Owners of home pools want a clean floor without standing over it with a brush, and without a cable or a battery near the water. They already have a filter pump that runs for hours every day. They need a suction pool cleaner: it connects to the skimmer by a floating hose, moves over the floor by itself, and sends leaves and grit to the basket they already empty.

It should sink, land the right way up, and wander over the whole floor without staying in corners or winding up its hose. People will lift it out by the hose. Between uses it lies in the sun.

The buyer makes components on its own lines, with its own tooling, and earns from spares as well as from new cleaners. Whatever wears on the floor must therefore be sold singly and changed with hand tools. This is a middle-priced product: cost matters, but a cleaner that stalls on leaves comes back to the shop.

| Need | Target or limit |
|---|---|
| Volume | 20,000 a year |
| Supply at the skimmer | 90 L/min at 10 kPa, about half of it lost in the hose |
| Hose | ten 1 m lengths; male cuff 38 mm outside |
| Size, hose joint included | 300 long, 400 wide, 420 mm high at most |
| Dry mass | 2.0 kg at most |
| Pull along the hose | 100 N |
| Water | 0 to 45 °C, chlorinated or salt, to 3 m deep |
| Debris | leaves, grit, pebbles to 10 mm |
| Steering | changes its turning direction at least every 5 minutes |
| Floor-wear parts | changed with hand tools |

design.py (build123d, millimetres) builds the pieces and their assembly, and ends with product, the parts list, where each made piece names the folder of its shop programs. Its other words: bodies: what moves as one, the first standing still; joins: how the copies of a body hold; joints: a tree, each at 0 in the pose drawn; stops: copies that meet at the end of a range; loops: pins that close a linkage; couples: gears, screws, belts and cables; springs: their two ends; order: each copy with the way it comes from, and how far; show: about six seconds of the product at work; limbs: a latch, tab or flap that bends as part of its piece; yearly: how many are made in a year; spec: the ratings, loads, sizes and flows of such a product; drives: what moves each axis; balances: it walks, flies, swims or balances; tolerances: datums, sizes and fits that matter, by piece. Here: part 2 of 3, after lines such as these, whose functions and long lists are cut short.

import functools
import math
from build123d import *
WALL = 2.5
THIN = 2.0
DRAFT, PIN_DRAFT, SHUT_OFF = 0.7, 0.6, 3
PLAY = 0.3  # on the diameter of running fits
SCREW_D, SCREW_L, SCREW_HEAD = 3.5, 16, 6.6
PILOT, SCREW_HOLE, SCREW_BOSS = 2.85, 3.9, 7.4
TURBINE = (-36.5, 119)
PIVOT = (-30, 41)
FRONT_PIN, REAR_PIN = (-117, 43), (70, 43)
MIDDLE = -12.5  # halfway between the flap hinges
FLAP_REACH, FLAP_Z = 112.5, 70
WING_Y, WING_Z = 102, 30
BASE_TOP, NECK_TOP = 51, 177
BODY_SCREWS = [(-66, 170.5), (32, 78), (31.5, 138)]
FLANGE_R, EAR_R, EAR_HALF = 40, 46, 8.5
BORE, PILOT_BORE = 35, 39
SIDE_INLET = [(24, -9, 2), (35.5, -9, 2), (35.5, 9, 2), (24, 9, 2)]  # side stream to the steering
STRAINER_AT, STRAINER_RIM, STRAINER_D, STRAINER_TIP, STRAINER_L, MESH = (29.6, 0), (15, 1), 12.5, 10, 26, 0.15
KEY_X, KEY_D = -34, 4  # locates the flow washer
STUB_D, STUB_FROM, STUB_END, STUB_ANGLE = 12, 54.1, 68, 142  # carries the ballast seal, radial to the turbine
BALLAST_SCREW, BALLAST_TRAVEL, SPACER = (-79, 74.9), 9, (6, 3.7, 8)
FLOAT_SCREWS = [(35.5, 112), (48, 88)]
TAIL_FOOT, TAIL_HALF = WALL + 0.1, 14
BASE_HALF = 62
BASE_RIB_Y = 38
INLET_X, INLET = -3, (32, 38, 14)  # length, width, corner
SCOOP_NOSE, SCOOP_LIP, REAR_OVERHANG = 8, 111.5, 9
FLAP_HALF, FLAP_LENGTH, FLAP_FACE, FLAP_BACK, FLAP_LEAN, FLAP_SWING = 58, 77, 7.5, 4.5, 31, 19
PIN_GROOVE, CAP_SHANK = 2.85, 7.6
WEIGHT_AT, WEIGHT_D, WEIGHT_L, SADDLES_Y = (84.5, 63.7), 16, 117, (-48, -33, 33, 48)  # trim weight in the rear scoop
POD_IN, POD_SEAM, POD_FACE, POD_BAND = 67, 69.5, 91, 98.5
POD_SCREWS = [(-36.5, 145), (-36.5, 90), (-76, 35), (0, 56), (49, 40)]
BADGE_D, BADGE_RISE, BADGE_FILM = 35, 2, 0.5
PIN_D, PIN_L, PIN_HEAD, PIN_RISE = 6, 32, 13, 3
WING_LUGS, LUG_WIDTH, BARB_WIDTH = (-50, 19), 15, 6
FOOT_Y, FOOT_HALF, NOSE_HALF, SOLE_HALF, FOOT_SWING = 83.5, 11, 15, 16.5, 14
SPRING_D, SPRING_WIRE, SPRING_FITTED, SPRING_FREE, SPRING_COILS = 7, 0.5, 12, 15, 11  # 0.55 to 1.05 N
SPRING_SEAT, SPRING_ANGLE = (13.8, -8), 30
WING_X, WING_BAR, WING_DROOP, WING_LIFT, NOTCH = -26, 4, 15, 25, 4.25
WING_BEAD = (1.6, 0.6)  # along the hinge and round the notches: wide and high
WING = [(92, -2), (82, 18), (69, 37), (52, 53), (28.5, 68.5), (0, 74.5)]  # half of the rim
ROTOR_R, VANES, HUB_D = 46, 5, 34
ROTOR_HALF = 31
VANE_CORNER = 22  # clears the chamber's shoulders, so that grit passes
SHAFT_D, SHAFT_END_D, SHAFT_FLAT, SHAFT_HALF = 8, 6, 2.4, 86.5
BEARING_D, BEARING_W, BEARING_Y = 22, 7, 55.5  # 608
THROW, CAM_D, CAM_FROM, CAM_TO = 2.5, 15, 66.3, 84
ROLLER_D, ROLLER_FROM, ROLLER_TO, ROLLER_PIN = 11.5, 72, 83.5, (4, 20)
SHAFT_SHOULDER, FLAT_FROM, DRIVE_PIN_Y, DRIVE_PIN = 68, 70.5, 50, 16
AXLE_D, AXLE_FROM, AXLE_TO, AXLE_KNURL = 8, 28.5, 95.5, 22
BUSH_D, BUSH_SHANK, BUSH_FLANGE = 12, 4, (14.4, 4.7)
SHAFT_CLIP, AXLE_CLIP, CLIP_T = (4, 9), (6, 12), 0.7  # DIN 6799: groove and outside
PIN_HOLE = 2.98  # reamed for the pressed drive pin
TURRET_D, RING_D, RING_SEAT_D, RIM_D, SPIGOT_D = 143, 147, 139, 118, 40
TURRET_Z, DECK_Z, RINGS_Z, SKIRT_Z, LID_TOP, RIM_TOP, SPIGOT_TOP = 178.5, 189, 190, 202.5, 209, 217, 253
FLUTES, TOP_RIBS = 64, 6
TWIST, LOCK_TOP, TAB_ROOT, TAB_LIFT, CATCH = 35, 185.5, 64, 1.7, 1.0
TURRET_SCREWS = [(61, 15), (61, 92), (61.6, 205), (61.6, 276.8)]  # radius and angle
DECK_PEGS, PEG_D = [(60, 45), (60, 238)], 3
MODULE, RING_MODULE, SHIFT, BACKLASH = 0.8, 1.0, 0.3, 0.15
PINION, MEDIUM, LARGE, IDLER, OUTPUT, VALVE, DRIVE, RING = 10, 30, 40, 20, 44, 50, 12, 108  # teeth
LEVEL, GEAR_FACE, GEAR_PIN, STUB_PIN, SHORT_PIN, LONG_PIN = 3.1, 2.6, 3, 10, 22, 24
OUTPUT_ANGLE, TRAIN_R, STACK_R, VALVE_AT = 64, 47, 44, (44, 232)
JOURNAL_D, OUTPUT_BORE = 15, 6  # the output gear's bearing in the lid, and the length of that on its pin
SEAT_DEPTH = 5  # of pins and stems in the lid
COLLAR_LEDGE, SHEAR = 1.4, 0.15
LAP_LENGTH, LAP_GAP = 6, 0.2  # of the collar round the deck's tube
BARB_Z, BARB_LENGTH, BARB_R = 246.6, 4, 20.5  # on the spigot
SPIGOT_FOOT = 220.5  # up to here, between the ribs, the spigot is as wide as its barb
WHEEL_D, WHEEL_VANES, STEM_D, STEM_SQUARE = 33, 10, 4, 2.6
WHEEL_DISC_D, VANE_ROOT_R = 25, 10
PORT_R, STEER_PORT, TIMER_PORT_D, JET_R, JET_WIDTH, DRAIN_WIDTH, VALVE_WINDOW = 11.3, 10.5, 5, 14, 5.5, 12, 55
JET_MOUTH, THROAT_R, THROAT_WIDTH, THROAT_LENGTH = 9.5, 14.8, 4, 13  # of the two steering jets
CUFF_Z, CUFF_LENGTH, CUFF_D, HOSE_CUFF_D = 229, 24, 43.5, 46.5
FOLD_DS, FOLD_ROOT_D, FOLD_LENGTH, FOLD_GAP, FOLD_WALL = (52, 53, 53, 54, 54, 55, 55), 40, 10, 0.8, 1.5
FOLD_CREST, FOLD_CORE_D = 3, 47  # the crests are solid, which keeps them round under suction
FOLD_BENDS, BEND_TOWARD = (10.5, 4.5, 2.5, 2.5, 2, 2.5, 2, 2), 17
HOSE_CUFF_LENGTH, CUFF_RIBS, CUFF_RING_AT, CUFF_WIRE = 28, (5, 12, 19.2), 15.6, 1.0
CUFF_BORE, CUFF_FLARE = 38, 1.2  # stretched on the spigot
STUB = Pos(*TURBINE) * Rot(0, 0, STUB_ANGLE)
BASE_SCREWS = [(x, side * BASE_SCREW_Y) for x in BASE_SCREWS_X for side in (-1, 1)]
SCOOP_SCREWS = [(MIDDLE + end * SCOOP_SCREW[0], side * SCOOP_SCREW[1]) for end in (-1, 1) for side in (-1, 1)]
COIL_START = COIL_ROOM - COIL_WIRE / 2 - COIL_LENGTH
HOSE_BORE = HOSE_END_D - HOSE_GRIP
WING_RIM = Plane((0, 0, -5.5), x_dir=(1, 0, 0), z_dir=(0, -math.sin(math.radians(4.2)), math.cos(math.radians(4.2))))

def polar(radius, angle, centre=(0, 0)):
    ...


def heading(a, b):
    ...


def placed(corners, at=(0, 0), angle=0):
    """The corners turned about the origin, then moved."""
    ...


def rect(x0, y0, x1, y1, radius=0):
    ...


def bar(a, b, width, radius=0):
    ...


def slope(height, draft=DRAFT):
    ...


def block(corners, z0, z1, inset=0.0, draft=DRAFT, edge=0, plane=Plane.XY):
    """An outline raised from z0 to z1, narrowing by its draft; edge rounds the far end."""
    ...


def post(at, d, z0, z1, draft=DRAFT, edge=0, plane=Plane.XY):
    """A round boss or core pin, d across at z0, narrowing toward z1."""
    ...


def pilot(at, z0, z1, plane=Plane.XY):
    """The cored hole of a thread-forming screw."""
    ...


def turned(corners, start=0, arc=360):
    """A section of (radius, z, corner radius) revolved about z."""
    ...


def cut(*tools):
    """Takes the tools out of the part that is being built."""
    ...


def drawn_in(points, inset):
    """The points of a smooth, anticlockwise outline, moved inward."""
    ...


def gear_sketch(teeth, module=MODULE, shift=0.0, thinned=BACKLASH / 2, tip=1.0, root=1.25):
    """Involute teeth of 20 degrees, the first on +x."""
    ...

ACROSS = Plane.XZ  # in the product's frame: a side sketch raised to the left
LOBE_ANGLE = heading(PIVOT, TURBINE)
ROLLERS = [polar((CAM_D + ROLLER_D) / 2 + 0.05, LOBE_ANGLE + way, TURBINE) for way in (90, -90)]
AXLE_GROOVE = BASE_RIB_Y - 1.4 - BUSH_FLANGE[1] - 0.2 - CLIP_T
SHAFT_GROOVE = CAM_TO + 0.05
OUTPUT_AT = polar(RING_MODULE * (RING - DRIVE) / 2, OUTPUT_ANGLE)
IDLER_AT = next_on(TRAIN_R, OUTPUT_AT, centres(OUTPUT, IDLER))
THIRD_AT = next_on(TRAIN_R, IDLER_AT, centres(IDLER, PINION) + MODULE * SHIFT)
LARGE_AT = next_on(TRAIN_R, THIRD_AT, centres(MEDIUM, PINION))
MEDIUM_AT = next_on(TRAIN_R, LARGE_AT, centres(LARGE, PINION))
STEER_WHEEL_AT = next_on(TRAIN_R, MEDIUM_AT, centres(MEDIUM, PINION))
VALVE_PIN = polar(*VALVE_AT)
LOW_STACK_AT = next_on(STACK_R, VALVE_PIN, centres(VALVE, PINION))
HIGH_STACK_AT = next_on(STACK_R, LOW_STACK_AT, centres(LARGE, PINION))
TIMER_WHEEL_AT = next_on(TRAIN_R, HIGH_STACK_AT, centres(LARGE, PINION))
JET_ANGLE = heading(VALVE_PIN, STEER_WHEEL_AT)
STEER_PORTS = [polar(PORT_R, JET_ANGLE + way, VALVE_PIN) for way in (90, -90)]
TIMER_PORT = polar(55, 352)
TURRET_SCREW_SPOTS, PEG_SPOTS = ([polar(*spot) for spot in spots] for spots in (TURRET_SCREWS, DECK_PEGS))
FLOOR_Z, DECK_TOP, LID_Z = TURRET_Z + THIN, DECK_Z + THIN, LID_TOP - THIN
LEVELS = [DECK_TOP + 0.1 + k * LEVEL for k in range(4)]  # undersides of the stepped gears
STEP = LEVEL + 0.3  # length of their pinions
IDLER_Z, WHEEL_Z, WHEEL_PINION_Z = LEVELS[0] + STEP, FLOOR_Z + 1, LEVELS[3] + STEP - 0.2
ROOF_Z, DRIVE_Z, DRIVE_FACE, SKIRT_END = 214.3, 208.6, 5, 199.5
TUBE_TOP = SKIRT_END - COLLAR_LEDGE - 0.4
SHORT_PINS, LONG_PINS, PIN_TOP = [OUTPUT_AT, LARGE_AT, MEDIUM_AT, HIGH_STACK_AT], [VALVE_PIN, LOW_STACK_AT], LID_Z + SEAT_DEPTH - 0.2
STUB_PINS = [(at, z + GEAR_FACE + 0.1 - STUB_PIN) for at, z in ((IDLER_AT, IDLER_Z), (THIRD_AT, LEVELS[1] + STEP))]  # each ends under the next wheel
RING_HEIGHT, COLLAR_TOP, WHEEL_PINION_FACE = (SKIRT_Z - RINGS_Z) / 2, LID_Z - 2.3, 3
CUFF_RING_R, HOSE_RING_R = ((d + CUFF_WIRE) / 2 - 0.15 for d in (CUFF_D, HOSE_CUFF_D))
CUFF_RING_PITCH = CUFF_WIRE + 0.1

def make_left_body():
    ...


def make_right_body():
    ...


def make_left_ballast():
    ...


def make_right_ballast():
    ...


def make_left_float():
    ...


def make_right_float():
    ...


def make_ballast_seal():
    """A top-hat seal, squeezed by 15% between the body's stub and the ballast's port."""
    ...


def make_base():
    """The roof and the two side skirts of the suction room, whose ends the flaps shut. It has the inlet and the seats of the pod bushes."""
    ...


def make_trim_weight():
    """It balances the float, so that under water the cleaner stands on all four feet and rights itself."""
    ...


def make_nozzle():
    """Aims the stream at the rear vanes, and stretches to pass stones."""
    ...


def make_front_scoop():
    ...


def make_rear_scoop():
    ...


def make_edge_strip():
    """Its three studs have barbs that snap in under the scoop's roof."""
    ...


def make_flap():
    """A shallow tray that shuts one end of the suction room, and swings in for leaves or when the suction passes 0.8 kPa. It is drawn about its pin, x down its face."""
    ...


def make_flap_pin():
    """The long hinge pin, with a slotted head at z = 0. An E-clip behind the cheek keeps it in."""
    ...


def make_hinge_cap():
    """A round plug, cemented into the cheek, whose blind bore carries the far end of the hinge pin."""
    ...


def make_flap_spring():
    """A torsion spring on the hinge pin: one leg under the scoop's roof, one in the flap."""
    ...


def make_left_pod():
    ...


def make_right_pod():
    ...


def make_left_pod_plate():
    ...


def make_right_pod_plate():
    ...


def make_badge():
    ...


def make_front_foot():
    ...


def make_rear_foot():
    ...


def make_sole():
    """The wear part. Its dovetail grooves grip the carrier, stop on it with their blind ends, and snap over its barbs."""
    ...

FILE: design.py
@functools.cache
def make_spring():
    with BuildPart() as spring:
        add(turned(rect(SPRING_D / 2 - SPRING_WIRE, 0, SPRING_D / 2, SPRING_FITTED)))
    return spring.part


def wing_plan(inset, z):
    """The half oval of a wing, y outward from the hinge."""
    rim = drawn_in([*WING, *((-x, y) for x, y in WING[-2::-1]), (-100, -20), (100, -20)], inset)[:-2]
    rim = [Vector(p.X + WING_X, p.Y, z) for p in rim]
    back = [Vector(p.X, -12, z) for p in (rim[-1], rim[0])]
    return Face(Wire([Edge.make_spline(rim, parameters=list(range(len(rim)))), *(Edge.make_line(a, b) for a, b in zip([rim[-1], *back], [*back, rim[0]]))]))


@functools.cache
def make_right_wing():
    """The side scoop: a soft, shallow hood with a bevelled rim, which draws the stream in low over a wide strip of floor, and rides up over steps."""
    r, (wide, high) = WING_BAR / 2, WING_BEAD
    with BuildPart() as wing:
        with BuildPart(mode=Mode.PRIVATE) as hood:
            loft([wing_plan(0.8, 0), wing_plan(7.8, 9)], ruled=True)
            extrude(wing_plan(0, 0), amount=1.2, dir=(0, 0, 1))
        add(WING_RIM.location * hood.part)
        split(bisect_by=Plane.XY.offset(r), keep=Keep.BOTTOM)
        with BuildPart(mode=Mode.PRIVATE) as room:
            loft([wing_plan(2.6, -1), wing_plan(10.4, 9)], ruled=True)
        cut((WING_RIM.location * room.part) & block(rect(-130, 0.5, 80, 90), -12, 0, draft=-1))
        cut(block([(-20, -12), (-r - 0.35, -12), (-r, r, r - 0.1), (5, r + 0.001), (5, 9), (-20, 9)], -130, 80, draft=0, plane=Plane.YZ))
        # A bead runs along the hinge and round both notches
        ends, half, deep = WING[0][0] - 7, LUG_WIDTH / 2 + 0.8, NOTCH + 0.4
        inner = [(WING_X - ends, 0), *(c for x in WING_LUGS for c in ((x - half, 0), (x - half, deep), (x + half, deep), (x + half, 0))), (WING_X + ends, 0)]
        outer = [(WING_X - ends, wide), *(c for x in WING_LUGS for c in ((x - half - wide, wide, 1), (x - half - wide, deep + wide, 2), (x + half + wide, deep + wide, 2), (x + half + wide, wide, 1))),
                 (WING_X + ends, wide)]
        add(block(inner + outer[::-1], r - 0.2, r + high, draft=10))
        for x in WING_LUGS:
            cut(block(rect(x - LUG_WIDTH / 2 - 0.5, -6, x + LUG_WIDTH / 2 + 0.5, NOTCH), -12, 5, draft=0))
            add(post((0, 0), WING_BAR - 0.02, x - LUG_WIDTH / 2 - 0.5, x + LUG_WIDTH / 2 + 0.5, draft=0, plane=Plane.YZ))
    return wing.part


@functools.cache
def make_left_wing():
    with BuildPart() as wing:
        add(make_right_wing().mirror(Plane.XZ))
    return wing.part


# ---------------------------------------------------------------- Turbine and pod drive

@functools.cache
def make_turbine_rotor():
    """Five scooped vanes round a cored hub. A slot in the sleeve takes the shaft's drive pin."""
    vane = [(15, -2.6), (20, 0.6, 4), (33, 4, 26), (48.5, -5.5), (50, -2.8), (33.5, 7.4, 29), (19.5, 3.8, 4), (14.5, 5.4)]
    envelope = block([(0, -1), (ROTOR_R - 0.2, -1), (ROTOR_R - 0.8, ROTOR_HALF - 1.5, VANE_CORNER), (0, ROTOR_HALF + 1)], -20, 20, draft=0, plane=ACROSS)
    sleeve = BEARING_Y - PLAY
    with BuildPart() as rotor:
        with PolarLocations(0, VANES):
            add(block(vane, 0, ROTOR_HALF + 2, draft=0.6) & envelope)
        add(post((0, 0), HUB_D + 1, 0, 45, draft=0.6, edge=1))
        cut(post((0, 0), HUB_D - 2 * WALL + 0.6, 46, 1.5, draft=0.6))
        add(post((0, 0), 13.6, 0, sleeve, draft=0.6))
        with PolarLocations(0, VANES):
            add(block(rect(5.5, -1, 15.5, 1), 1, 22, draft=0.6))
        # The bore has draft, and three straight ribs centre the shaft in it
        cut(post((0, 0), SHAFT_D + 1.6, sleeve, 0, PIN_DRAFT))
        with PolarLocations(0, 3):
            add(block(rect(SHAFT_D / 2 + 0.02, -0.45, 5.2, 0.45), 0, 20, draft=0))
        mirror(about=Plane.XY)
        cut(block(rect(-1.65, -8, 1.65, 8), sleeve, DRIVE_PIN_Y - 2))
    return rotor.part


@functools.cache
def make_turbine_shaft():
    """Both flats face +y, so that two like eccentrics can only go on opposed."""
    r, end, groove = SHAFT_D / 2, SHAFT_END_D / 2, SHAFT_CLIP[0] / 2
    half = [(r, SHAFT_SHOULDER - 0.5), (r - 0.5, SHAFT_SHOULDER), (end, SHAFT_SHOULDER), (end, SHAFT_GROOVE), (groove, SHAFT_GROOVE), (groove, SHAFT_GROOVE + CLIP_T + 0.1),
            (end, SHAFT_GROOVE + CLIP_T + 0.1), (end, SHAFT_HALF - 0.5), (end - 0.5, SHAFT_HALF), (0, SHAFT_HALF)]
    with BuildPart() as shaft:
        add(turned(half + [(x, -z) for x, z in half[::-1]]))
        cut(*(block(rect(-4, SHAFT_FLAT, 4, 5), way * FLAT_FROM, way * (SHAFT_HALF + 1), draft=0) for way in (1, -1)))
        cut(post((0, DRIVE_PIN_Y), PIN_HOLE, -5, 5, draft=0, plane=ACROSS))
    return shaft.part


@functools.cache
def make_eccentric():
    """Its throw lies along +x."""
    start = BEARING_Y + BEARING_W + 0.2
    with BuildPart() as cam:
        add([post((THROW, 0), CAM_D + 0.2, CAM_FROM, CAM_TO, PIN_DRAFT, edge=0.8), post((0, 0), 11.6, CAM_FROM, start)])
        wide, narrow = SHAFT_D / 2 + 0.08, SHAFT_END_D / 2 + 0.05
        cut(turned([(0, start), (wide + 0.3, start), (wide, start + 0.5), (wide, SHAFT_SHOULDER), (narrow + 0.3, SHAFT_SHOULDER), (narrow, SHAFT_SHOULDER + 0.4), (narrow, FLAT_FROM + 0.3), (0, FLAT_FROM + 0.3)]))
        cut(post((0, 0), SHAFT_END_D + 0.34, CAM_TO, FLAT_FROM, PIN_DRAFT) & block(rect(-4, -4, 4, SHAFT_FLAT + 0.17), CAM_TO, FLAT_FROM, draft=PIN_DRAFT))
        cut(block([(5.2, 0, 4), (2.2, -5.4, 0.7), (8.4, -3.2, 4), (8.4, 3.2, 4), (2.2, 5.4, 0.7)], CAM_TO, SHAFT_SHOULDER + THIN))
    return cam.part


@functools.cache
def make_roller():
    with BuildPart() as roller:
        add(post((0, 0), ROLLER_D + 0.1, ROLLER_TO, ROLLER_FROM, PIN_DRAFT, edge=1))
        cut(post((0, 0), ROLLER_PIN[0] + 0.42, ROLLER_FROM, ROLLER_TO, PIN_DRAFT))
    return roller.part


@functools.cache
def make_axle():
    """Knurled into the pod, and kept in the base by an E-clip."""
    r, groove = AXLE_D / 2, AXLE_CLIP[0] / 2
    with BuildPart() as axle:
        add(turned([(0, AXLE_FROM), (r - 0.5, AXLE_FROM), (r, AXLE_FROM + 0.5), (r, AXLE_GROOVE - 0.1), (groove, AXLE_GROOVE - 0.1), (groove, AXLE_GROOVE + CLIP_T), (r, AXLE_GROOVE + CLIP_T),
                    (r, AXLE_TO - 0.5), (r - 0.5, AXLE_TO), (0, AXLE_TO)]))
    return axle.part


@functools.cache
def make_bush():
    bore, shank, flange = (AXLE_D + PLAY) / 2, BUSH_D / 2 + 0.04, BUSH_FLANGE[0] / 2
    with BuildPart() as bush:
        add(turned([(bore, -BUSH_SHANK), (shank - 0.5, -BUSH_SHANK), (shank, 1 - BUSH_SHANK), (shank, 0), (flange, 0), (flange - 0.1, THIN), (shank + 0.1, THIN), (shank, BUSH_FLANGE[1]),
                    (bore + 0.4, BUSH_FLANGE[1]), (bore, BUSH_FLANGE[1] - 0.4)]))
    return bush.part


# ---------------------------------------------------------------- Steering turret

@functools.cache
def make_flow_washer():
    with BuildPart() as washer:
        with BuildSketch():
            Circle(FLANGE_R - 0.5)
            Circle(PILOT_BORE / 2, mode=Mode.SUBTRACT)
            with Locations(STRAINER_AT):
                Circle(STRAINER_D / 2, mode=Mode.SUBTRACT)
            with Locations((KEY_X - 5, 0)):
                SlotOverall(KEY_D + 10.4, KEY_D + 0.4, mode=Mode.SUBTRACT)
        extrude(amount=TURRET_Z - NECK_TOP)
    return washer.part


def steering_jet(port, way, wall):
    """It narrows from its port to a throat, which aims at the tips of the vanes."""
    aim = polar(THROAT_R, JET_ANGLE + way, STEER_WHEEL_AT)
    end, throat = math.dist(port, aim), THROAT_WIDTH / 2 + wall
    side = [(0, JET_MOUTH / 2 + wall), (end - THROAT_LENGTH, throat), (end - 2, throat)]
    return placed([(x, -y) for x, y in side] + side[::-1], port, heading(port, aim))


def waterways(wall):
    """Chambers and channels of the two water wheels, or the walls round them."""
    low, high = (FLOOR_Z - 0.5, DECK_Z) if wall else (DECK_Z + 0.5, FLOOR_Z - 1)
    rounds = [((0, 0), BORE + 1), (STEER_WHEEL_AT, WHEEL_D + 1.6), (TIMER_WHEEL_AT, WHEEL_D + 1.6), (TIMER_PORT, JET_WIDTH + 2.5), *((at, STEER_PORT + 0.6) for at in STEER_PORTS)]
    bend = polar(28, JET_ANGLE - 38, STEER_WHEEL_AT)
    jets = [block(steering_jet(port, way, wall), low, high) for port, way in zip(STEER_PORTS, (90, -90))]
    runs = [(TIMER_PORT, polar(JET_R, heading(TIMER_WHEEL_AT, TIMER_PORT) - 64, TIMER_WHEEL_AT), JET_WIDTH), (TIMER_WHEEL_AT, (0, 0), 6)]
    runs += [(polar(9, JET_ANGLE + 10, STEER_WHEEL_AT), bend, DRAIN_WIDTH), (bend, polar(12, 105), DRAIN_WIDTH)]
    shapes = [post(at, d + 2 * wall, low, high, 1.5) for at, d in rounds + [(bend, DRAIN_WIDTH + 0.4)]] + [block(bar(a, b, width + 2 * wall), low, high) for a, b, width in runs]
    return shapes + jets + [block(SIDE_INLET, low, high, inset=-wall)]


def lock_window(turn):
    """Over a hook of the twist lock."""
    return block(placed(rect(-EAR_HALF - 0.4, 42, 5, EAR_R + 0.45), angle=turn), LOCK_TOP + 0.5, NECK_TOP - 2.7, inset=-0.55, draft=SHUT_OFF)


@functools.cache
def make_turret_base():
    """Holds the water wheels, and twists clockwise onto the body's two ears until both tabs catch."""
    r = TURRET_D / 2
    with BuildPart() as base:
        add(waterways(THIN))
        cut(*waterways(0))
        add(turned([(0, TURRET_Z), (r - 0.3, TURRET_Z, 2), (r, RINGS_Z), (RING_SEAT_D / 2 + 0.4, RINGS_Z), (RING_SEAT_D / 2 + 0.4, DECK_Z), (r - 2.8, DECK_Z), (r - 3.1, FLOOR_Z), (0, FLOOR_Z)]))
        add(post((0, 0), PILOT_BORE - PLAY, TURRET_Z, NECK_TOP - 2.5, 1.5, edge=0.5))
        cut(post((0, 0), BORE - 0.4, FLOOR_Z + 0.5, NECK_TOP - 3, 1.5), block(SIDE_INLET, FLOOR_Z + 0.5, TURRET_Z - 1, inset=0.5, draft=0))
        for at in (STEER_WHEEL_AT, TIMER_WHEEL_AT):
            add(post(at, 7, FLOOR_Z, WHEEL_Z - 0.1, draft=0))
            cut(post(at, GEAR_PIN + PLAY, WHEEL_Z, TURRET_Z + 1, draft=0))
        for at in TURRET_SCREW_SPOTS:
            add(post(at, 11.8, FLOOR_Z - 0.5, DECK_Z, 1.5))
            cut(post(at, SCREW_HEAD + 1.2, TURRET_Z, DECK_Z - THIN, 1.5), post(at, SCREW_HOLE, TURRET_Z, DECK_Z, draft=0))
        for at in PEG_SPOTS:
            add(post(at, PEG_D + 4, FLOOR_Z - 0.5, DECK_Z))
            cut(post(at, PEG_D + 0.15, DECK_Z, FLOOR_Z + 1, PIN_DRAFT))
        cut(block(bar(polar(16, 45), polar(22, 45), 1.5), DECK_Z + 0.5, DECK_Z - 1))  # lets the air from under the deck into the outlet
        for turn in (0, 180):
            add(block(placed(rect(-EAR_HALF - 2.4, 42.1, 4.9, EAR_R + 3.4), angle=turn), TURRET_Z, NECK_TOP - 5.7))
            add(block(placed(rect(-EAR_HALF - 3, 39.5, 7.5, EAR_R + 3.4, 1.5), angle=turn), FLOOR_Z - 0.5, LOCK_TOP, draft=1.5))
            cut(lock_window(turn))
            tab = [(7.7, TAB_ROOT), (7.7, 39.3), (18.2, 39.3), (18.2, TAB_ROOT), (17, TAB_ROOT), (17, 40.5), (8.9, 40.5), (8.9, TAB_ROOT)]
            cut(block(placed(tab, angle=turn), TURRET_Z - 1, FLOOR_Z + 0.1, draft=0))
            add(Rot(0, 0, turn) * block([(8.9, TURRET_Z), (8.9, NECK_TOP - CATCH), (10.5, NECK_TOP - CATCH), (16.5, TURRET_Z)], -44.5, -40.5, draft=0, plane=ACROSS))
    return base.part


@functools.cache
def make_gear_deck():
    """The lid's screws clamp it onto the walls of the waterways. It covers them, carries the gear pins, and has the ports."""
    r = RING_SEAT_D / 2
    with BuildPart() as deck:
        add(turned([(BORE / 2, DECK_Z), (r, DECK_Z), (r - 0.2, LID_Z), (r - 2, LID_Z), (r - 2.2, DECK_TOP, 0.8), (BORE / 2 + 2.1, DECK_TOP), (BORE / 2 + 2, TUBE_TOP), (BORE / 2 + 0.12, TUBE_TOP)]))
        seats = [(OUTPUT_AT, IDLER_Z), (IDLER_AT, IDLER_Z), (THIRD_AT, LEVELS[1]), (LARGE_AT, LEVELS[2]), (MEDIUM_AT, LEVELS[3]), (HIGH_STACK_AT, LEVELS[1])]
        add([post(at, 6.6, DECK_TOP, z - 0.1) for at, z in seats] + [post(at, 6.6, DECK_Z, DECK_Z - 2.7, draft=0) for at in LONG_PINS + [IDLER_AT]])
        pins = [(at, PIN_TOP - SHORT_PIN) for at in SHORT_PINS] + [(at, PIN_TOP - LONG_PIN) for at in LONG_PINS] + STUB_PINS
        cut(*(post(at, GEAR_PIN - 0.06, z, LID_Z, draft=0) for at, z in pins))
        add([post(at, PEG_D, DECK_Z, DECK_Z - 3, PIN_DRAFT, edge=0.8) for at in PEG_SPOTS])
        holes = [(at, STEER_PORT) for at in STEER_PORTS] + [(TIMER_PORT, TIMER_PORT_D)] + [(at, STEM_D + 0.5) for at in (STEER_WHEEL_AT, TIMER_WHEEL_AT)] + [(at, SCREW_HOLE) for at in TURRET_SCREW_SPOTS]
        cut(*(post(at, d, DECK_Z - 1, DECK_TOP + 1, draft=0) for at, d in holes), block(SIDE_INLET, DECK_Z - 1, DECK_TOP + 1, draft=0))
        cut(Pos(*VALVE_PIN) * turned(rect(2.4, DECK_TOP - 0.6, 4.6, DECK_TOP + 1)))  # clears the valve plate's gate
        add([post((13 * way, 42.5 * way), 4, DECK_Z, FLOOR_Z + TAB_LIFT) for way in (1, -1)])  # stop the lock's tabs
    return deck.part


@functools.cache
def make_turret_ring():
    with BuildPart() as ring:
        add(turned([(RING_SEAT_D / 2 - 0.2, 0), (RING_D / 2, 0, 0.5), (RING_D / 2 - 0.3, RING_HEIGHT, 0.5), (RING_SEAT_D / 2 - 0.3, RING_HEIGHT)]))
    return ring.part


def lid_seat(at, d, mouth, funnel):
    """A blind seat in the lid, with a funnel that gathers the end of a pin or stem."""
    end = LID_Z + SEAT_DEPTH
    return Pos(*at) * turned([(0, mouth), (d / 2 + funnel, mouth), (d / 2 + slope(end - mouth - funnel, PIN_DRAFT), mouth + funnel), (d / 2, end), (0, end)])


@functools.cache
def make_turret_lid():
    r, journal, rib_top = TURRET_D / 2, SPIGOT_D / 2 + 0.2, ROOF_Z - 0.8
    keeper, wheels = LEVELS[3] + LEVEL + 0.1, [STEER_WHEEL_AT, TIMER_WHEEL_AT]
    pins = [(LARGE_AT, keeper), (MEDIUM_AT, LID_Z), (VALVE_PIN, LID_Z - 4), (LOW_STACK_AT, keeper), (HIGH_STACK_AT, LID_Z)]
    seats = [at for at, mouth in pins] + wheels
    with BuildPart() as lid:
        add(turned([(journal, LID_Z - 2), (journal + 2.2, LID_Z - 2), (journal + 2.25, LID_Z), (r - 1.85, LID_Z), (r - 1.7, SKIRT_Z), (r, SKIRT_Z), (r - 0.15, LID_TOP, 0.5),
                    (journal + 2.25, LID_TOP), (journal + 2.1, ROOF_Z - 0.1), (journal + 0.1, ROOF_Z - 0.1)]))
        # Ribs carry the hose's pull out to the screws, and brace the seats
        ribs = [(51, angle) for radius, angle in TURRET_SCREWS] + [(51, 44), (51, 345)] + [(math.hypot(*at), heading((0, 0), at)) for at in seats]
        add([block(placed(rect(journal + 1, -0.7, reach, 0.7), angle=angle), LID_TOP - 0.5, rib_top - 0.2) for reach, angle in ribs])
        # Bearing of the output gear, whose pinion comes up through it
        bore, mouth = (JOURNAL_D + PLAY) / 2, LID_Z - 3
        add(post(OUTPUT_AT, JOURNAL_D + 4.6, LID_Z, mouth))
        cut(Pos(*OUTPUT_AT) * turned([(0, mouth), (bore + 1, mouth), (bore + 0.03, mouth + 1), (bore - 0.02, LID_TOP), (0, LID_TOP)]))
        # Upper seats of pins and stems; those that hang down keep their gears in place
        add([post(at, 6.6, LID_TOP - 0.5, rib_top) for at in seats] + [post(at, 5.6, LID_Z, mouth) for at, mouth in pins if mouth < LID_Z])
        cut(*(lid_seat(at, GEAR_PIN + 0.1, mouth, 0.6) for at, mouth in pins), *(lid_seat(at, STEM_SQUARE, LID_Z, 1.3) for at in wheels))
        for at in TURRET_SCREW_SPOTS:
            add(post(at, SCREW_BOSS + 0.4, LID_Z, DECK_TOP))
            cut(pilot(at, DECK_TOP, LID_Z - 0.3))
    return lid.part


@functools.cache
def make_turret_top():
    """The hose spigot and the ring gear in one. The hose holds it still, so the cleaner turns under it."""
    r, spigot, roof, under = RIM_D / 2 - 0.7, SPIGOT_D / 2, ROOF_Z + 1.8, LID_TOP + 0.4
    foot = [(BARB_R + 0.1, roof), (BARB_R + 0.04, SPIGOT_FOOT), (spigot - 0.05, SPIGOT_FOOT + 0.3)]
    barb = [(spigot - 0.32, BARB_Z), (BARB_R, BARB_Z + 0.3), (BARB_R - 0.02, BARB_Z + 0.9), (spigot - 0.38, BARB_Z + BARB_LENGTH)]  # the cuff's ring closes behind it
    with BuildPart() as top:
        add(turned([(18, SKIRT_END), (spigot - 0.17, SKIRT_END), (spigot, ROOF_Z), (RING * RING_MODULE / 2 - 1, ROOF_Z), (RING * RING_MODULE / 2 - 1, under), (r, under),
                    (r - 0.1, RIM_TOP), (r - 2.2, RIM_TOP), (r - 2.3, roof), *foot, *barb, (spigot - 0.45, SPIGOT_TOP, 0.8), (17.45, SPIGOT_TOP)]))
        with PolarLocations(0, TOP_RIBS, start_angle=46):
            add(block(rect(spigot - 1, -0.9, r - 1.5, 0.9), roof - 0.5, RIM_TOP + 4) & turned([(0, ROOF_Z), (r, ROOF_Z), (r, RIM_TOP - 0.3), (spigot, RIM_TOP + 3), (0, RIM_TOP + 3)], 90))
        with PolarLocations(0, FLUTES):
            add(block([(r - 1, -1.6), (r + 0.75, -1, 0.5), (r + 0.75, 1, 0.5), (r - 1, 1.6)], under, RIM_TOP))
        cut(Solid.extrude(Pos(0, 0, LID_TOP) * (gear_sketch(RING, RING_MODULE, SHIFT, -BACKLASH, tip=1.25, root=0.9) - Face(Wire.make_circle(40))), (0, 0, ROOF_Z - LID_TOP)))
    return top.part


@functools.cache
def make_swivel_collar():
    """It takes the hose's pull and laps the deck's tube. A shear weld holds it on the turret top, whose end bottoms on its ledge and so sets the end play."""
    r, under, skirt = SPIGOT_D / 2, SKIRT_END - COLLAR_LEDGE, SPIGOT_D / 2 - 0.17
    lap, mouth = BORE / 2 + THIN + LAP_GAP, under - LAP_LENGTH  # the long, close lap keeps the side stream from passing its wheels by
    with BuildPart() as collar:
        add(turned([(lap + 0.08, mouth + 0.6), (lap + 0.7, mouth), (22.45, mouth), (22.6, COLLAR_TOP), (r + 0.3, COLLAR_TOP), (r - 0.05, COLLAR_TOP - 0.5), (r - 0.07, SKIRT_END + 2.8),
                    (skirt - SHEAR + 0.03, SKIRT_END + 2.5), (skirt - SHEAR, SKIRT_END), (18, SKIRT_END), (18, under), (lap, under)]))
    return collar.part


@functools.cache
def make_water_wheel():
    """Straight vanes, so that it runs either way, round an open middle, which the water crosses from jet to drain."""
    height, shoulder = DECK_Z - 0.6 - WHEEL_Z, WHEEL_PINION_Z - WHEEL_Z
    with BuildPart() as wheel:
        add([post((0, 0), WHEEL_DISC_D, 0, 1.4, draft=0), post((0, 0), GEAR_PIN, 0, -1.7, draft=0, edge=0.4), post((0, 0), STEM_D + 0.15, 0, shoulder, draft=0.55)])
        with PolarLocations(0, WHEEL_VANES):
            add(block(rect(VANE_ROOT_R, -0.7, WHEEL_D / 2, 0.7), 0, height))
        with BuildSketch(Plane.XY.offset(shoulder)):
            Rectangle(STEM_SQUARE, STEM_SQUARE)
        extrude(amount=WHEEL_PINION_FACE)
        add(post((0, 0), STEM_SQUARE - PLAY, shoulder, PIN_TOP - 0.3 - WHEEL_Z, draft=0, edge=0.7))
    return wheel.part


@functools.cache
def make_wheel_pinion():
    with BuildPart() as pinion:
        extrude(gear_sketch(PINION, shift=SHIFT, tip=0.9), amount=WHEEL_PINION_FACE)
        with BuildSketch():
            Rectangle(STEM_SQUARE - 0.05, STEM_SQUARE - 0.05)
        extrude(amount=WHEEL_PINION_FACE, mode=Mode.SUBTRACT)
    return pinion.part


def stepped_gear(teeth):
    with BuildPart() as gear:
        extrude(gear_sketch(PINION, shift=SHIFT, tip=0.9), amount=STEP)
        extrude(Pos(0, 0, STEP) * gear_sketch(teeth, shift=-SHIFT), amount=GEAR_FACE)
        Hole((GEAR_PIN + 0.2) / 2)
    return gear.part


@functools.cache
def make_medium_gear():
    return stepped_gear(MEDIUM)


@functools.cache
def make_large_gear():
    return stepped_gear(LARGE)


@functools.cache
def make_idler():
    with BuildPart() as gear:
        extrude(gear_sketch(IDLER), amount=GEAR_FACE)
        Hole((GEAR_PIN + 0.2) / 2)
    return gear.part

@functools.cache
def make_output_gear():
    """Wheel, journal and drive pinion in one. The pinion passes through the lid's bearing, and its chamfer leads it into the ring."""
    shoulder = DRIVE_Z - IDLER_Z
    top = shoulder + DRIVE_FACE
    with BuildPart() as gear:
        extrude(Pos(0, 0, shoulder) * gear_sketch(DRIVE, RING_MODULE, SHIFT), amount=DRIVE_FACE)
        cut(turned([(5.6, top), (8, top - 1), (8, top)]))
        extrude(gear_sketch(OUTPUT), amount=GEAR_FACE)
        add(post((0, 0), JOURNAL_D + 0.2, GEAR_FACE, shoulder, PIN_DRAFT))
        cut(turned([(3.1, 0), (5.6, 0), (5.45, shoulder - THIN), (3.25, shoulder - THIN)]), post((0, 0), GEAR_PIN + 0.9, top, OUTPUT_BORE, PIN_DRAFT))
        Hole((GEAR_PIN + 0.2) / 2)
    return gear.part


@functools.cache
def make_valve_plate():
    """Its window opens the two steering ports in turn, with a pause between."""
    with BuildPart() as valve:
        extrude(gear_sketch(VALVE, shift=-SHIFT), amount=GEAR_FACE + 0.2)
        with BuildSketch():
            SlotArc(Edge.make_three_point_arc(*(polar(PORT_R, a) for a in (-VALVE_WINDOW / 2, 0, VALVE_WINDOW / 2))), STEER_PORT)
        extrude(amount=LEVEL, mode=Mode.SUBTRACT)
        seat = LID_Z - SPRING_FITTED - DECK_TOP
        add([post((0, 0), 8.5, 1, seat, draft=0), post((0, 0), 5.5, 1, seat + 3, draft=0)])
        Hole((GEAR_PIN + 0.2) / 2)
    return valve.part


# ---------------------------------------------------------------- Bellows

def bellows_stations():
    """Where each fold and the upper cuff start, and the bend before each as (start, angle, radius)."""
    here, starts, bends = Pos(0, 0, CUFF_LENGTH + 2), [], []
    for angle in FOLD_BENDS:
        radius = FOLD_ROOT_D / 2 + FOLD_GAP / math.radians(angle)
        bends.append((here, angle, radius))
        starts.append(here * Pos(radius, 0, 0) * Rot(0, angle, 0) * Pos(-radius, 0, 0))
        here = starts[-1] * Pos(0, 0, FOLD_LENGTH)
    return starts, bends


def cuff(bore, d, length, groove=()):
    """A ribbed cuff with a flared mouth."""
    outside, root = d / 2, FOLD_ROOT_D / 2
    ribs = [c for z in CUFF_RIBS for c in ((outside, z - 1.5), (outside + 1.3, z - 1, 0.7), (outside + 1.3, z + 1, 0.7), (outside, z + 1.5))]
    neck = [(root - FOLD_WALL, length + 0.8), (bore / 2, length + 0.1)] if groove else []
    return turned([(bore / 2 + CUFF_FLARE, 0), (outside, 0, 0.4), *ribs, (outside, length + 1.2, 0.5), (root, length + 2), (root - FOLD_WALL, length + 2), *neck, *groove, (bore / 2, 2.5)], 180)


@functools.cache
def make_bellows():
    """Seven folds between two ribbed cuffs. It is moulded with its bend toward +x, which stands with no hose on it. A groove in the lower cuff takes the spigot's barb."""
    root, bore, middle, barb = FOLD_ROOT_D / 2, FOLD_ROOT_D / 2 - FOLD_WALL, FOLD_LENGTH / 2, BARB_Z - CUFF_Z
    halves = [[(bore, 1.2), (bore, 0), (root, 0), (root + 2.2, 2.7, 4), (d / 2, middle - FOLD_CREST / 2, 0.9)] for d in FOLD_DS]
    folds = [turned([*half, *((r, FOLD_LENGTH - z, *corner) for r, z, *corner in half[::-1]), (FOLD_CORE_D / 2 - 2.6, middle + 1), (FOLD_CORE_D / 2, middle + 0.5), (FOLD_CORE_D / 2, middle - 0.5),
                     (FOLD_CORE_D / 2 - 2.6, middle - 1)], 180) for half in halves]
    groove = [(CUFF_BORE / 2, barb + BARB_LENGTH), (CUFF_BORE / 2 + 0.8, barb + 0.9), (CUFF_BORE / 2 + 0.8, barb + 0.2), (CUFF_BORE / 2, barb - 0.1)]
    ring = Rot(0, 0, 180) * Face(Wire.make_circle(root), [Wire.make_circle(bore)])
    starts, bends = bellows_stations()
    with BuildPart() as bellows:
        add([cuff(CUFF_BORE, CUFF_D, CUFF_LENGTH, groove), starts[-1] * Pos(0, 0, HOSE_CUFF_LENGTH + 2) * Rot(180, 0, 0) * cuff(HOSE_BORE, HOSE_CUFF_D, HOSE_CUFF_LENGTH),
             *(at * fold for at, fold in zip(starts, folds)), *(at * Solid.revolve(ring, angle, Axis((radius, 0, 0), (0, 1, 0))) for at, angle, radius in bends)])
    return bellows.part


def wire_ring(radius):
    """Two close turns of wire that squeeze a cuff."""
    pitch = CUFF_RING_PITCH
    with BuildPart() as ring:
        with BuildLine():
            coil = Helix(pitch, 2 * pitch, radius, center=(0, 0, -pitch))
        with BuildSketch(Plane(coil @ 0, z_dir=coil % 0)):
            Circle(CUFF_WIRE / 2)
        sweep(is_frenet=True)
    return ring.part


@functools.cache
def make_cuff_ring():
    return wire_ring(CUFF_RING_R)


@functools.cache
def make_hose_ring():
    return wire_ring(HOSE_RING_R)


# ---------------------------------------------------------------- Standard parts

@functools.cache
def make_screw():
    with BuildPart() as screw:
        add(turned([(0, -SCREW_L), (0.35, -SCREW_L), (SCREW_D / 2, 2.8 - SCREW_L), (SCREW_D / 2, 0), (SCREW_HEAD / 2, 0), (SCREW_HEAD / 2, 2.9, 1.2), (0, 2.9)]))
        cut(*(block(placed(rect(-1.8, -0.4, 1.8, 0.4), angle=a), 3, 1.4, draft=0) for a in (0, 90)))
    return screw.part


@functools.cache
def make_dowel(d, length):
    with BuildPart() as dowel:
        Cylinder(d / 2, length, align=(Align.CENTER, Align.CENTER, Align.MIN))
        chamfer(dowel.edges().filter_by(GeomType.CIRCLE), d / 10)
    return dowel.part


@functools.cache
def make_spacer():
    outside, bore, length = SPACER
    with BuildPart() as spacer:
        add(turned(rect(bore / 2, 0, outside / 2, length)))
    return spacer.part


@functools.cache
def make_strainer():
    """A gauze thimble with a rim. It lifts out of the neck for rinsing once the turret is twisted off."""
    (rim, thick), gauze = STRAINER_RIM, 0.3
    with BuildPart() as strainer:
        add(turned([(0, -STRAINER_L), (STRAINER_TIP / 2, -STRAINER_L, 2), (STRAINER_D / 2, -thick), (rim / 2, -thick), (rim / 2, 0), (STRAINER_D / 2 - gauze, 0),
                    (STRAINER_TIP / 2 - gauze, gauze - STRAINER_L, 2 - gauze), (0, gauze - STRAINER_L)]))
    return strainer.part


@functools.cache
def make_e_clip(groove, outside):
    with BuildPart() as clip:
        with BuildSketch():
            Circle(outside / 2)
            Circle(groove / 2, mode=Mode.SUBTRACT)
            Rectangle(outside, 0.85 * groove, align=(Align.MIN, Align.CENTER), mode=Mode.SUBTRACT)
        extrude(amount=CLIP_T)
    return clip.part


@functools.cache
def make_bearing_ring(inner):
    with BuildPart() as ring:
        add(turned(rect(SHAFT_D / 2, 0, 6.25, BEARING_W) if inner else rect(6.3, 0, BEARING_D / 2, BEARING_W, 0.3)))
    return ring.part


# ---------------------------------------------------------------- Placing

SIDE = ACROSS.location
LEFT_RIGHT = (1, -1)


def beside(at, out, side=1):
    """A place in side view, out from the middle plane, with z pointing outward on that side."""
    return SIDE * Pos(at[0], at[1], side * out) * Rot(0 if side > 0 else 180, 0, 0)


def inward(at, out, side=1):
    return beside(at, out, side) * Rot(180, 0, 0)


def in_mesh(driver_at, driver_turn, driver_teeth, at, teeth):
    """How far a gear is turned to mesh with its driver."""
    line = heading(driver_at, at)
    return line + 180 + 180 / teeth - (driver_turn - line) * driver_teeth / teeth


def train(first_at, first_turn, gears):
    """The turn of each (centre, driven teeth, driving teeth), after a water wheel's pinion."""
    last, turns = (first_at, first_turn, PINION), []
    for at, driven, driving in gears:
        turns.append(in_mesh(*last, at, driven))
        last = (at, turns[-1], driving)
    return turns


def upright(at, z, turn=0):
    return Pos(at[0], at[1], z) * Rot(0, 0, turn)


def point(place, *local):
    return list((place * Pos(*local)).position)


STEER_TURNS = train(STEER_WHEEL_AT, 0, [(MEDIUM_AT, MEDIUM, PINION), (LARGE_AT, LARGE, PINION), (THIRD_AT, MEDIUM, PINION), (IDLER_AT, IDLER, IDLER), (OUTPUT_AT, OUTPUT, DRIVE)])
TOP_TURN = (OUTPUT_ANGLE + (STEER_TURNS[-1] - OUTPUT_ANGLE) * DRIVE / RING) % (360 / RING)
STACK = [HIGH_STACK_AT, LOW_STACK_AT] * 2
TIMER_TURNS = train(TIMER_WHEEL_AT, 0, [*((at, LARGE, PINION) for at in STACK), (VALVE_PIN, VALVE, VALVE)])
VALVE_TURN = JET_ANGLE + 90 + (TIMER_TURNS[-1] - JET_ANGLE - 90) % (360 / VALVE)
SHAFT = beside(TURBINE, 0) * Rot(0, 0, LOBE_ANGLE)
SHAFT_ENDS = [SHAFT, SHAFT * Rot(0, 180, 0)]
SCOOPS = [Pos(MIDDLE, 0, 0) * Rot(0, 0, turn) for turn in (180, 0)]
FLAPS = [place * Pos(FLAP_REACH, 0, FLAP_Z) * Rot(0, 90 + FLAP_LEAN, 0) for place in SCOOPS]
COILS = [place * Pos(FLAP_REACH, COIL_START, FLAP_Z) * Rot(-90, 0, 0) * Rot(0, 0, -90) for place in SCOOPS]
FEET = [(pin, side) for side in LEFT_RIGHT for pin in (FRONT_PIN, REAR_PIN)]
FOOT_PLACES = [SIDE * Pos(*pin, side * FOOT_Y) for pin, side in FEET]
FOOT_SPRINGS = [foot * Pos(*SPRING_SEAT) * Rot(0, 0, SPRING_ANGLE) * Rot(0, 90, 0) for foot in FOOT_PLACES]
VALVE_SPRING = upright(VALVE_PIN, LID_Z - SPRING_FITTED)
WINGS = [Pos(0, -side * WING_Y, WING_Z) * Rot(side * WING_DROOP, 0, 0) for side in LEFT_RIGHT]
BELLOWS = Pos(0, 0, CUFF_Z) * Rot(0, 0, BEND_TOWARD)
UPPER_CUFF = BELLOWS * bellows_stations()[0][-1]
SCREWS = [*(beside(at, WALL, -1) for at in BODY_SCREWS), beside(BALLAST_SCREW, SPACER[2] - TAIL_FOOT, -1), *(beside(at, TAIL_FOOT + WALL, -1) for at in FLOAT_SCREWS),
          *(Pos(*at, BASE_TOP - WALL) * Rot(180, 0, 0) for at in SCOOP_SCREWS + BASE_SCREWS),
          *(inward(at, POD_IN, side) for side in LEFT_RIGHT for at in POD_SCREWS),
          *(Pos(*at, DECK_Z - THIN) * Rot(180, 0, 0) for at in TURRET_SCREW_SPOTS)]

if __name__ == "__main__":
    assembly = Compound(children=[
        SIDE * make_left_body(),  # Left body half-1
        SIDE * make_right_body(),  # Right body half-1
        SIDE * make_left_ballast(),  # Left ballast half-1
        SIDE * make_right_ballast(),  # Right ballast half-1
        SIDE * STUB * Pos(STUB_FROM, 0, 0) * Rot(0, 90, 0) * make_ballast_seal(),  # Ballast seal-1
        inward(BALLAST_SCREW, TAIL_FOOT) * make_spacer(),  # Spacer-1
        SIDE * make_left_float(),  # Left float half-1
        SIDE * make_right_float(),  # Right float half-1
        Pos(0, 0, 0) * make_base(),  # Base-1
        Pos(INLET_X, 0, BASE_TOP + 0.15) * make_nozzle(),  # Inlet nozzle-1
        SCOOPS[0] * make_front_scoop(),  # Front scoop-1
        SCOOPS[1] * make_rear_scoop(),  # Rear scoop-1
        SCOOPS[1] * beside(WEIGHT_AT, 0) * make_trim_weight(),  # Trim weight-1
        *[place * Pos(x, 0, 0) * make_edge_strip() for place, x in zip(SCOOPS, (0, REAR_OVERHANG))],  # Edge strip
        *[place * make_flap() for place in FLAPS],  # Flap
        *[place * beside((FLAP_REACH, FLAP_Z), BASE_HALF - 0.2) * make_flap_pin() for place in SCOOPS],  # Flap pin
        *[place * inward((FLAP_REACH, FLAP_Z), BASE_HALF - 0.2 - PIN_GROOVE) * Rot(0, 0, 180) * make_e_clip(*SHAFT_CLIP) for place in SCOOPS],  # Hinge clip
        *[place * beside((FLAP_REACH, FLAP_Z), BASE_HALF - 0.2, -1) * make_hinge_cap() for place in SCOOPS],  # Hinge cap
        *[place * make_flap_spring() for place in COILS],  # Flap spring
        SHAFT * make_turbine_rotor(),  # Turbine rotor-1
        SHAFT * make_turbine_shaft(),  # Turbine shaft-1
        SHAFT * beside((0, DRIVE_PIN_Y), -DRIVE_PIN / 2) * make_dowel(GEAR_PIN, DRIVE_PIN),  # Drive pin-1
        *[end * Pos(0, 0, BEARING_Y) * make_bearing_ring(True) for end in SHAFT_ENDS],  # Bearing inner ring
        *[end * Pos(0, 0, BEARING_Y) * make_bearing_ring(False) for end in SHAFT_ENDS],  # Bearing outer ring
        *[end * make_eccentric() for end in SHAFT_ENDS],  # Eccentric
        *[end * Pos(0, 0, SHAFT_GROOVE) * make_e_clip(*SHAFT_CLIP) for end in SHAFT_ENDS],  # Shaft clip
        SIDE * make_left_pod(),  # Left pod-1
        SIDE * make_right_pod(),  # Right pod-1
        SIDE * make_left_pod_plate(),  # Left pod plate-1
        SIDE * make_right_pod_plate(),  # Right pod plate-1
        *[beside(TURBINE, POD_FACE + BADGE_RISE, side) * make_badge() for side in LEFT_RIGHT],  # Badge
        *[beside(at, 0, side) * make_roller() for side in LEFT_RIGHT for at in ROLLERS],  # Follower roller
        *[inward(at, POD_FACE - WALL + 0.4, side) * make_dowel(*ROLLER_PIN) for side in LEFT_RIGHT for at in ROLLERS],  # Roller pin
        *[beside(PIVOT, 0, side) * make_axle() for side in LEFT_RIGHT],  # Pod axle
        *[place * make_bush() for side in LEFT_RIGHT for place in (beside(PIVOT, BASE_HALF, side), inward(PIVOT, BASE_RIB_Y - 1.4, side))],  # Axle bush
        *[beside(PIVOT, AXLE_GROOVE, side) * Rot(0, 0, 90 * side) * make_e_clip(*AXLE_CLIP) for side in LEFT_RIGHT],  # Axle clip
        *[place * make_front_foot() for place in FOOT_PLACES[::2]],  # Front foot
        *[place * make_rear_foot() for place in FOOT_PLACES[1::2]],  # Rear foot
        *[place * make_sole() for place in FOOT_PLACES],  # Sole
        *[place * Pos(0, 0, -PIN_L / 2) * make_dowel(PIN_D, PIN_L) for place in FOOT_PLACES],  # Foot pin
        *[place * make_spring() for place in FOOT_SPRINGS],  # Foot spring
        WINGS[0] * make_left_wing(),  # Left wing-1
        WINGS[1] * make_right_wing(),  # Right wing-1
        Pos(*STRAINER_AT, NECK_TOP) * make_strainer(),  # Mesh strainer-1
        Pos(0, 0, NECK_TOP) * make_flow_washer(),  # Flow washer-1
        Pos(0, 0, 0) * make_turret_base(),  # Turret base-1
        Pos(0, 0, 0) * make_gear_deck(),  # Gear deck-1
        *[Pos(0, 0, z) * make_turret_ring() for z in (RINGS_Z, RINGS_Z + RING_HEIGHT)],  # Turret ring
        Pos(0, 0, 0) * make_turret_lid(),  # Turret lid-1
        Rot(0, 0, TOP_TURN) * make_turret_top(),  # Turret top-1
        Pos(0, 0, 0) * make_swivel_collar(),  # Swivel collar-1
        *[upright(at, WHEEL_Z) * make_water_wheel() for at in (STEER_WHEEL_AT, TIMER_WHEEL_AT)],  # Water wheel
        *[upright(at, WHEEL_PINION_Z) * make_wheel_pinion() for at in (STEER_WHEEL_AT, TIMER_WHEEL_AT)],  # Wheel pinion
        *[upright(*gear) * make_medium_gear() for gear in [(MEDIUM_AT, LEVELS[3], STEER_TURNS[0]), (THIRD_AT, LEVELS[1], STEER_TURNS[2])]],  # Medium gear
        *[upright(*gear) * make_large_gear() for gear in [(LARGE_AT, LEVELS[2], STEER_TURNS[1]), *zip(STACK, LEVELS[::-1], TIMER_TURNS)]],  # Large gear
        upright(IDLER_AT, IDLER_Z, STEER_TURNS[3]) * make_idler(),  # Idler gear-1
        upright(OUTPUT_AT, IDLER_Z, STEER_TURNS[4]) * make_output_gear(),  # Output gear-1
        upright(VALVE_PIN, DECK_TOP, VALVE_TURN) * make_valve_plate(),  # Valve plate gear-1
        VALVE_SPRING * make_spring(),  # Valve spring-1
        *[upright(*pin) * make_dowel(GEAR_PIN, STUB_PIN) for pin in STUB_PINS],  # Stub gear pin
        *[upright(at, PIN_TOP - SHORT_PIN) * make_dowel(GEAR_PIN, SHORT_PIN) for at in SHORT_PINS],  # Short gear pin
        *[upright(at, PIN_TOP - LONG_PIN) * make_dowel(GEAR_PIN, LONG_PIN) for at in LONG_PINS],  # Long gear pin
        BELLOWS * make_bellows(),  # Bellows-1
        BELLOWS * Pos(0, 0, CUFF_RING_AT) * make_cuff_ring(),  # Cuff ring-1
        UPPER_CUFF * Pos(0, 0, HOSE_CUFF_LENGTH + 2 - CUFF_RING_AT) * make_hose_ring(),  # Hose ring-1
        *[place * make_screw() for place in SCREWS],  # Screw
    ])

NAVY, SKY, AZURE, WHITE, STEEL = "#1d2fa6 plastic", "#6fb9e6 plastic", "#1590dc plastic", "white plastic", "stainless steel"
ACETAL, STAINLESS = "acetal (POM)", "stainless steel 316"


def made(material, finish, *names, **more):
    return {name: {"folder": name.lower().replace(" ", "_"), "material": material, "finish": finish, **more} for name in names}


def bought(name, what, **more):
    return {name: {"bought": what, "material": STAINLESS, "finish": STEEL, **more}}


PIECES = {
    **made("ASA", NAVY, "Left body half", "Right body half", "Left ballast half", "Right ballast half", "Left float half", "Right float half", "Base", "Front scoop", "Rear scoop",
           "Left pod", "Right pod", "Left pod plate", "Right pod plate", "Turret base", "Gear deck", "Turret lid", "Hinge cap"),
    **made("PP", SKY, "Flap", "Front foot", "Rear foot"),
    **made("TPU", SKY, "Sole", "Left wing", "Right wing", "Edge strip", "Turret ring"),
    **made("TPU", AZURE, "Bellows"),
    **made(ACETAL, NAVY, "Turret top", "Swivel collar"),
    **made(ACETAL, SKY, "Flap pin"),
    **made(ACETAL, WHITE, "Turbine rotor", "Eccentric", "Follower roller", "Axle bush", "Flow washer", "Water wheel", "Wheel pinion", "Medium gear", "Large gear",
           "Idler gear", "Output gear", "Valve plate gear"),
    **made("silicone", "light grey plastic", "Inlet nozzle"),
    **made("rubber EPDM", "black rubber", "Ballast seal"),
    **made("PVC", WHITE, "Badge"),
    **made(STAINLESS, STEEL, "Turbine shaft", "Pod axle", "Trim weight"),
    **made("stainless spring steel 301", STEEL, "Flap spring", "Cuff ring", "Hose ring", flexible=True),
    **made("stainless steel 304", STEEL, "Foot spring", "Valve spring", folder="coil_spring"),
    **bought("Screw", f"TAPPING {SCREW_D}x{SCREW_L}"),
    **bought("Spacer", "round spacer {} x {} x {}".format(*SPACER), grams=1.1),
    **bought("Foot pin", f"ISO2338 {PIN_D}x{PIN_L}"),
    **bought("Roller pin", "ISO2338 {}x{}".format(*ROLLER_PIN)),
    **bought("Drive pin", f"ISO2338 {GEAR_PIN}x{DRIVE_PIN}"),
    **bought("Mesh strainer", f"thimble strainer {STRAINER_RIM[0]} x {STRAINER_L}, wire mesh {MESH} mm", grams=1),
    **bought("Stub gear pin", f"ISO2338 {GEAR_PIN}x{STUB_PIN}"),
    **bought("Short gear pin", f"ISO2338 {GEAR_PIN}x{SHORT_PIN}"),
    **bought("Long gear pin", f"ISO2338 {GEAR_PIN}x{LONG_PIN}"),
    **bought("Shaft clip", f"DIN6799 {SHAFT_CLIP[0]}"),
    **bought("Hinge clip", f"DIN6799 {SHAFT_CLIP[0]}"),
    **bought("Axle clip", f"DIN6799 {AXLE_CLIP[0]}"),
    **bought("Bearing inner ring", "BEARING 608", material=ACETAL, finish=WHITE),  # acetal races, stainless balls
    **bought("Bearing outer ring", "BEARING 608", material=ACETAL, finish=WHITE),
}

UP, DOWN, LEFT, RIGHT = [0, 0, 1], [0, 0, -1], [0, -1, 0], [0, 1, 0]
CENTRE = [0, 0, 0]


def copies(name, first, last=None):
    return [f"{name}-{k}" for k in range(first, (last or first) + 1)]


def put(names, way=None, travel=None, **more):
    step = {"put": [names] if isinstance(names, str) else names, **more}
    return {**step, "from": way, "travel": travel} if way else step


def group(name, *steps):
    return {"group": name, "steps": list(steps)}


def hinge(name, on, at, axis, **more):
    return {"name": name, "type": "hinge", "on": on, "moves": name, "at": at, "axis": axis, **more}


GEAR_PINS = copies("Stub gear pin", 1, len(STUB_PINS)) + copies("Short gear pin", 1, len(SHORT_PINS)) + copies("Long gear pin", 1, len(LONG_PINS))
BODIES = {"body": ["Left body half-1"],
          "turbine": ["Turbine rotor-1", "Turbine shaft-1", "Drive pin-1", *copies("Bearing inner ring", 1, 2), *copies("Eccentric", 1, 2), *copies("Shaft clip", 1, 2)],
          "steering": ["Turret top-1", "Swivel collar-1", "Bellows-1", "Cuff ring-1"], "bellows": ["Hose ring-1"],
          "timer": ["Valve plate gear-1"], "ballast": ["Left ballast half-1", "Right ballast half-1", "Spacer-1", "Screw-4"]}
EASED = point(SIDE, *polar(1, STUB_ANGLE), 0)
JOINTS = [hinge("turbine", "body", point(SHAFT, 0, 0, 0), LEFT), hinge("steering", "body", [0, 0, ROOF_Z], UP), hinge("timer", "body", [*VALVE_PIN, DECK_TOP], UP),
          {"name": "ballast", "type": "slide", "on": "body", "moves": "ballast", "at": point(beside(BALLAST_SCREW, 0), 0, 0, 0), "axis": EASED, "range": [0, BALLAST_TRAVEL],
           "holds_by": ["Ballast seal-1", "Left ballast half-1"]},
          # The bellows bends any way along its whole length
          hinge("bellows", "steering", point(BELLOWS * bellows_stations()[0][2], 0, 0, 0), [*polar(1, BEND_TOWARD + 90), 0], range=[-sum(FOLD_BENDS), 15], flexes="Bellows-1")]
JOINS = [["Left ballast half-1", "Right ballast half-1", "weld"], ["Left float half-1", "Right float half-1", "weld"], ["Swivel collar-1", "Turret top-1", "weld"],
         ["Ballast seal-1", "Left body half-1", "snap"],
         ["Drive pin-1", "Turbine shaft-1", "press"], ["Bellows-1", "Turret top-1", "press"],
         ["Turret base-1", "Left body half-1", "snap"], ["Turret base-1", "Right body half-1", "snap"],  # a twist lock whose two tabs snap
         # These press fits only keep their pieces in place during assembly: each ends up shut in at both ends
         *([pin, "Gear deck-1", "press"] for pin in GEAR_PINS + copies("Turret ring", 1, 2)),
         *([bush, "Base-1", "press"] for bush in copies("Axle bush", 1, 4)),
         *([f"Wheel pinion-{k}", f"Water wheel-{k}", "press"] for k in (1, 2)),
         ["Cuff ring-1", "Bellows-1", "clamp"], ["Hose ring-1", "Bellows-1", "clamp"]]  # spring rings that squeeze the soft cuffs
STOPS = [{"joint": "ballast", "at": at, "between": ["Spacer-1", "Left body half-1"]} for at in (0, BALLAST_TRAVEL)]
LOOPS, COUPLES, POD_STEPS, SCOOP_STEPS = [], [], [], []
SPRINGS = [{"copy": "Valve spring-1", "from": ["timer", point(VALVE_SPRING, 0, 0, 0)], "to": ["body", point(VALVE_SPRING, 0, 0, SPRING_FITTED)]}]

# A pressed foot folds from 0.55 N and rolls through a stride of 10 mm, which lowers it by 4 mm; dry, the cleaner sits on the feet's stops.
# The sole bears 13.6 behind and 43 below its pin, so a stride starts with 0.6 N of thrust on the 3 N of weight under water, and with 4.9 N once the suction holds.
for k, (hand, side, out, within) in enumerate((("Left", 1, LEFT, RIGHT), ("Right", -1, RIGHT, LEFT)), 1):
    pod, wing, shell, plate = f"{hand.lower()} pod", f"{hand.lower()} wing", f"{hand} pod-1", f"{hand} pod plate-1"
    screws, pins = copies("Screw", 10 + 5 * k, 14 + 5 * k), copies("Roller pin", 2 * k - 1, 2 * k) + copies("Foot pin", 2 * k - 1, 2 * k)
    BODIES[pod], BODIES[wing] = [shell, plate, f"Badge-{k}", f"Pod axle-{k}", f"Axle clip-{k}", *pins, *screws], [f"{hand} wing-1"]
    JOINTS += [hinge(pod, "body", point(beside(PIVOT, BASE_HALF, side), 0, 0, 0), LEFT),
               hinge(wing, pod, point(WINGS[k - 1], WING_X, 0, 0), [-side, 0, 0], range=[0, WING_LIFT], holds_by="load")]
    LOOPS.append({"between": [pod, "turbine"], "type": "slot", "at": point(SHAFT_ENDS[k - 1], THROW, 0, CAM_TO - 6), "axis": LEFT, "along": point(SIDE, *polar(1, LOBE_ANGLE), 0)})
    STOPS += [{"joint": wing, "at": at, "between": [f"{hand} wing-1", shell]} for at in (0, WING_LIFT)]
    JOINS += [[f"Pod axle-{k}", shell, "press"], [f"Badge-{k}", shell, "glue"], [f"Axle clip-{k}", f"Pod axle-{k}", "snap"], [f"Shaft clip-{k}", "Turbine shaft-1", "snap"], [f"{hand} wing-1", shell, "snap"]]
    steps = [put(shell), put([f"Pod axle-{k}", *pins], within, 80), put(copies("Follower roller", 2 * k - 1, 2 * k), within, 30)]
    for n, end, at in zip((2 * k - 1, 2 * k), ("Front", "Rear"), ROLLERS):
        foot, roller, carrier, spring = f"{hand} {end} foot".lower(), f"{hand} {end} roller".lower(), f"{end} foot-{k}", FOOT_SPRINGS[n - 1]
        BODIES[foot], BODIES[roller] = [carrier, f"Sole-{n}"], [f"Follower roller-{n}"]
        JOINTS += [hinge(foot, pod, point(FOOT_PLACES[n - 1], 0, 0, 0), LEFT, range=[0, FOOT_SWING]), hinge(roller, pod, point(beside(at, ROLLER_TO - 6, side), 0, 0, 0), LEFT)]
        STOPS += [{"joint": foot, "at": at, "between": [carrier, plate if (end, at) == ("Front", 0) else shell]} for at in (0, FOOT_SWING)]
        SPRINGS.append({"copy": f"Foot spring-{n}", "from": [foot, point(spring, 0, 0, 0)], "to": [pod, point(spring, 0, 0, SPRING_FITTED)]})
        JOINS.append([f"Sole-{n}", carrier, "snap"])
        POD_STEPS.append(group(foot, put(carrier), put(f"Sole-{n}", LEFT, 40)))
        steps += [put(f"@{foot}", within, 50), put(f"Foot spring-{n}", within, 30)]
    POD_STEPS += [group(pod, *steps, put(plate, within, 60), put(screws, within, 25), put(f"Badge-{k}", out, 10)),
                  put(f"@{pod}", out, 90), put(f"Axle clip-{k}", DOWN, 30), put(f"{hand} wing-1", out, 20)]
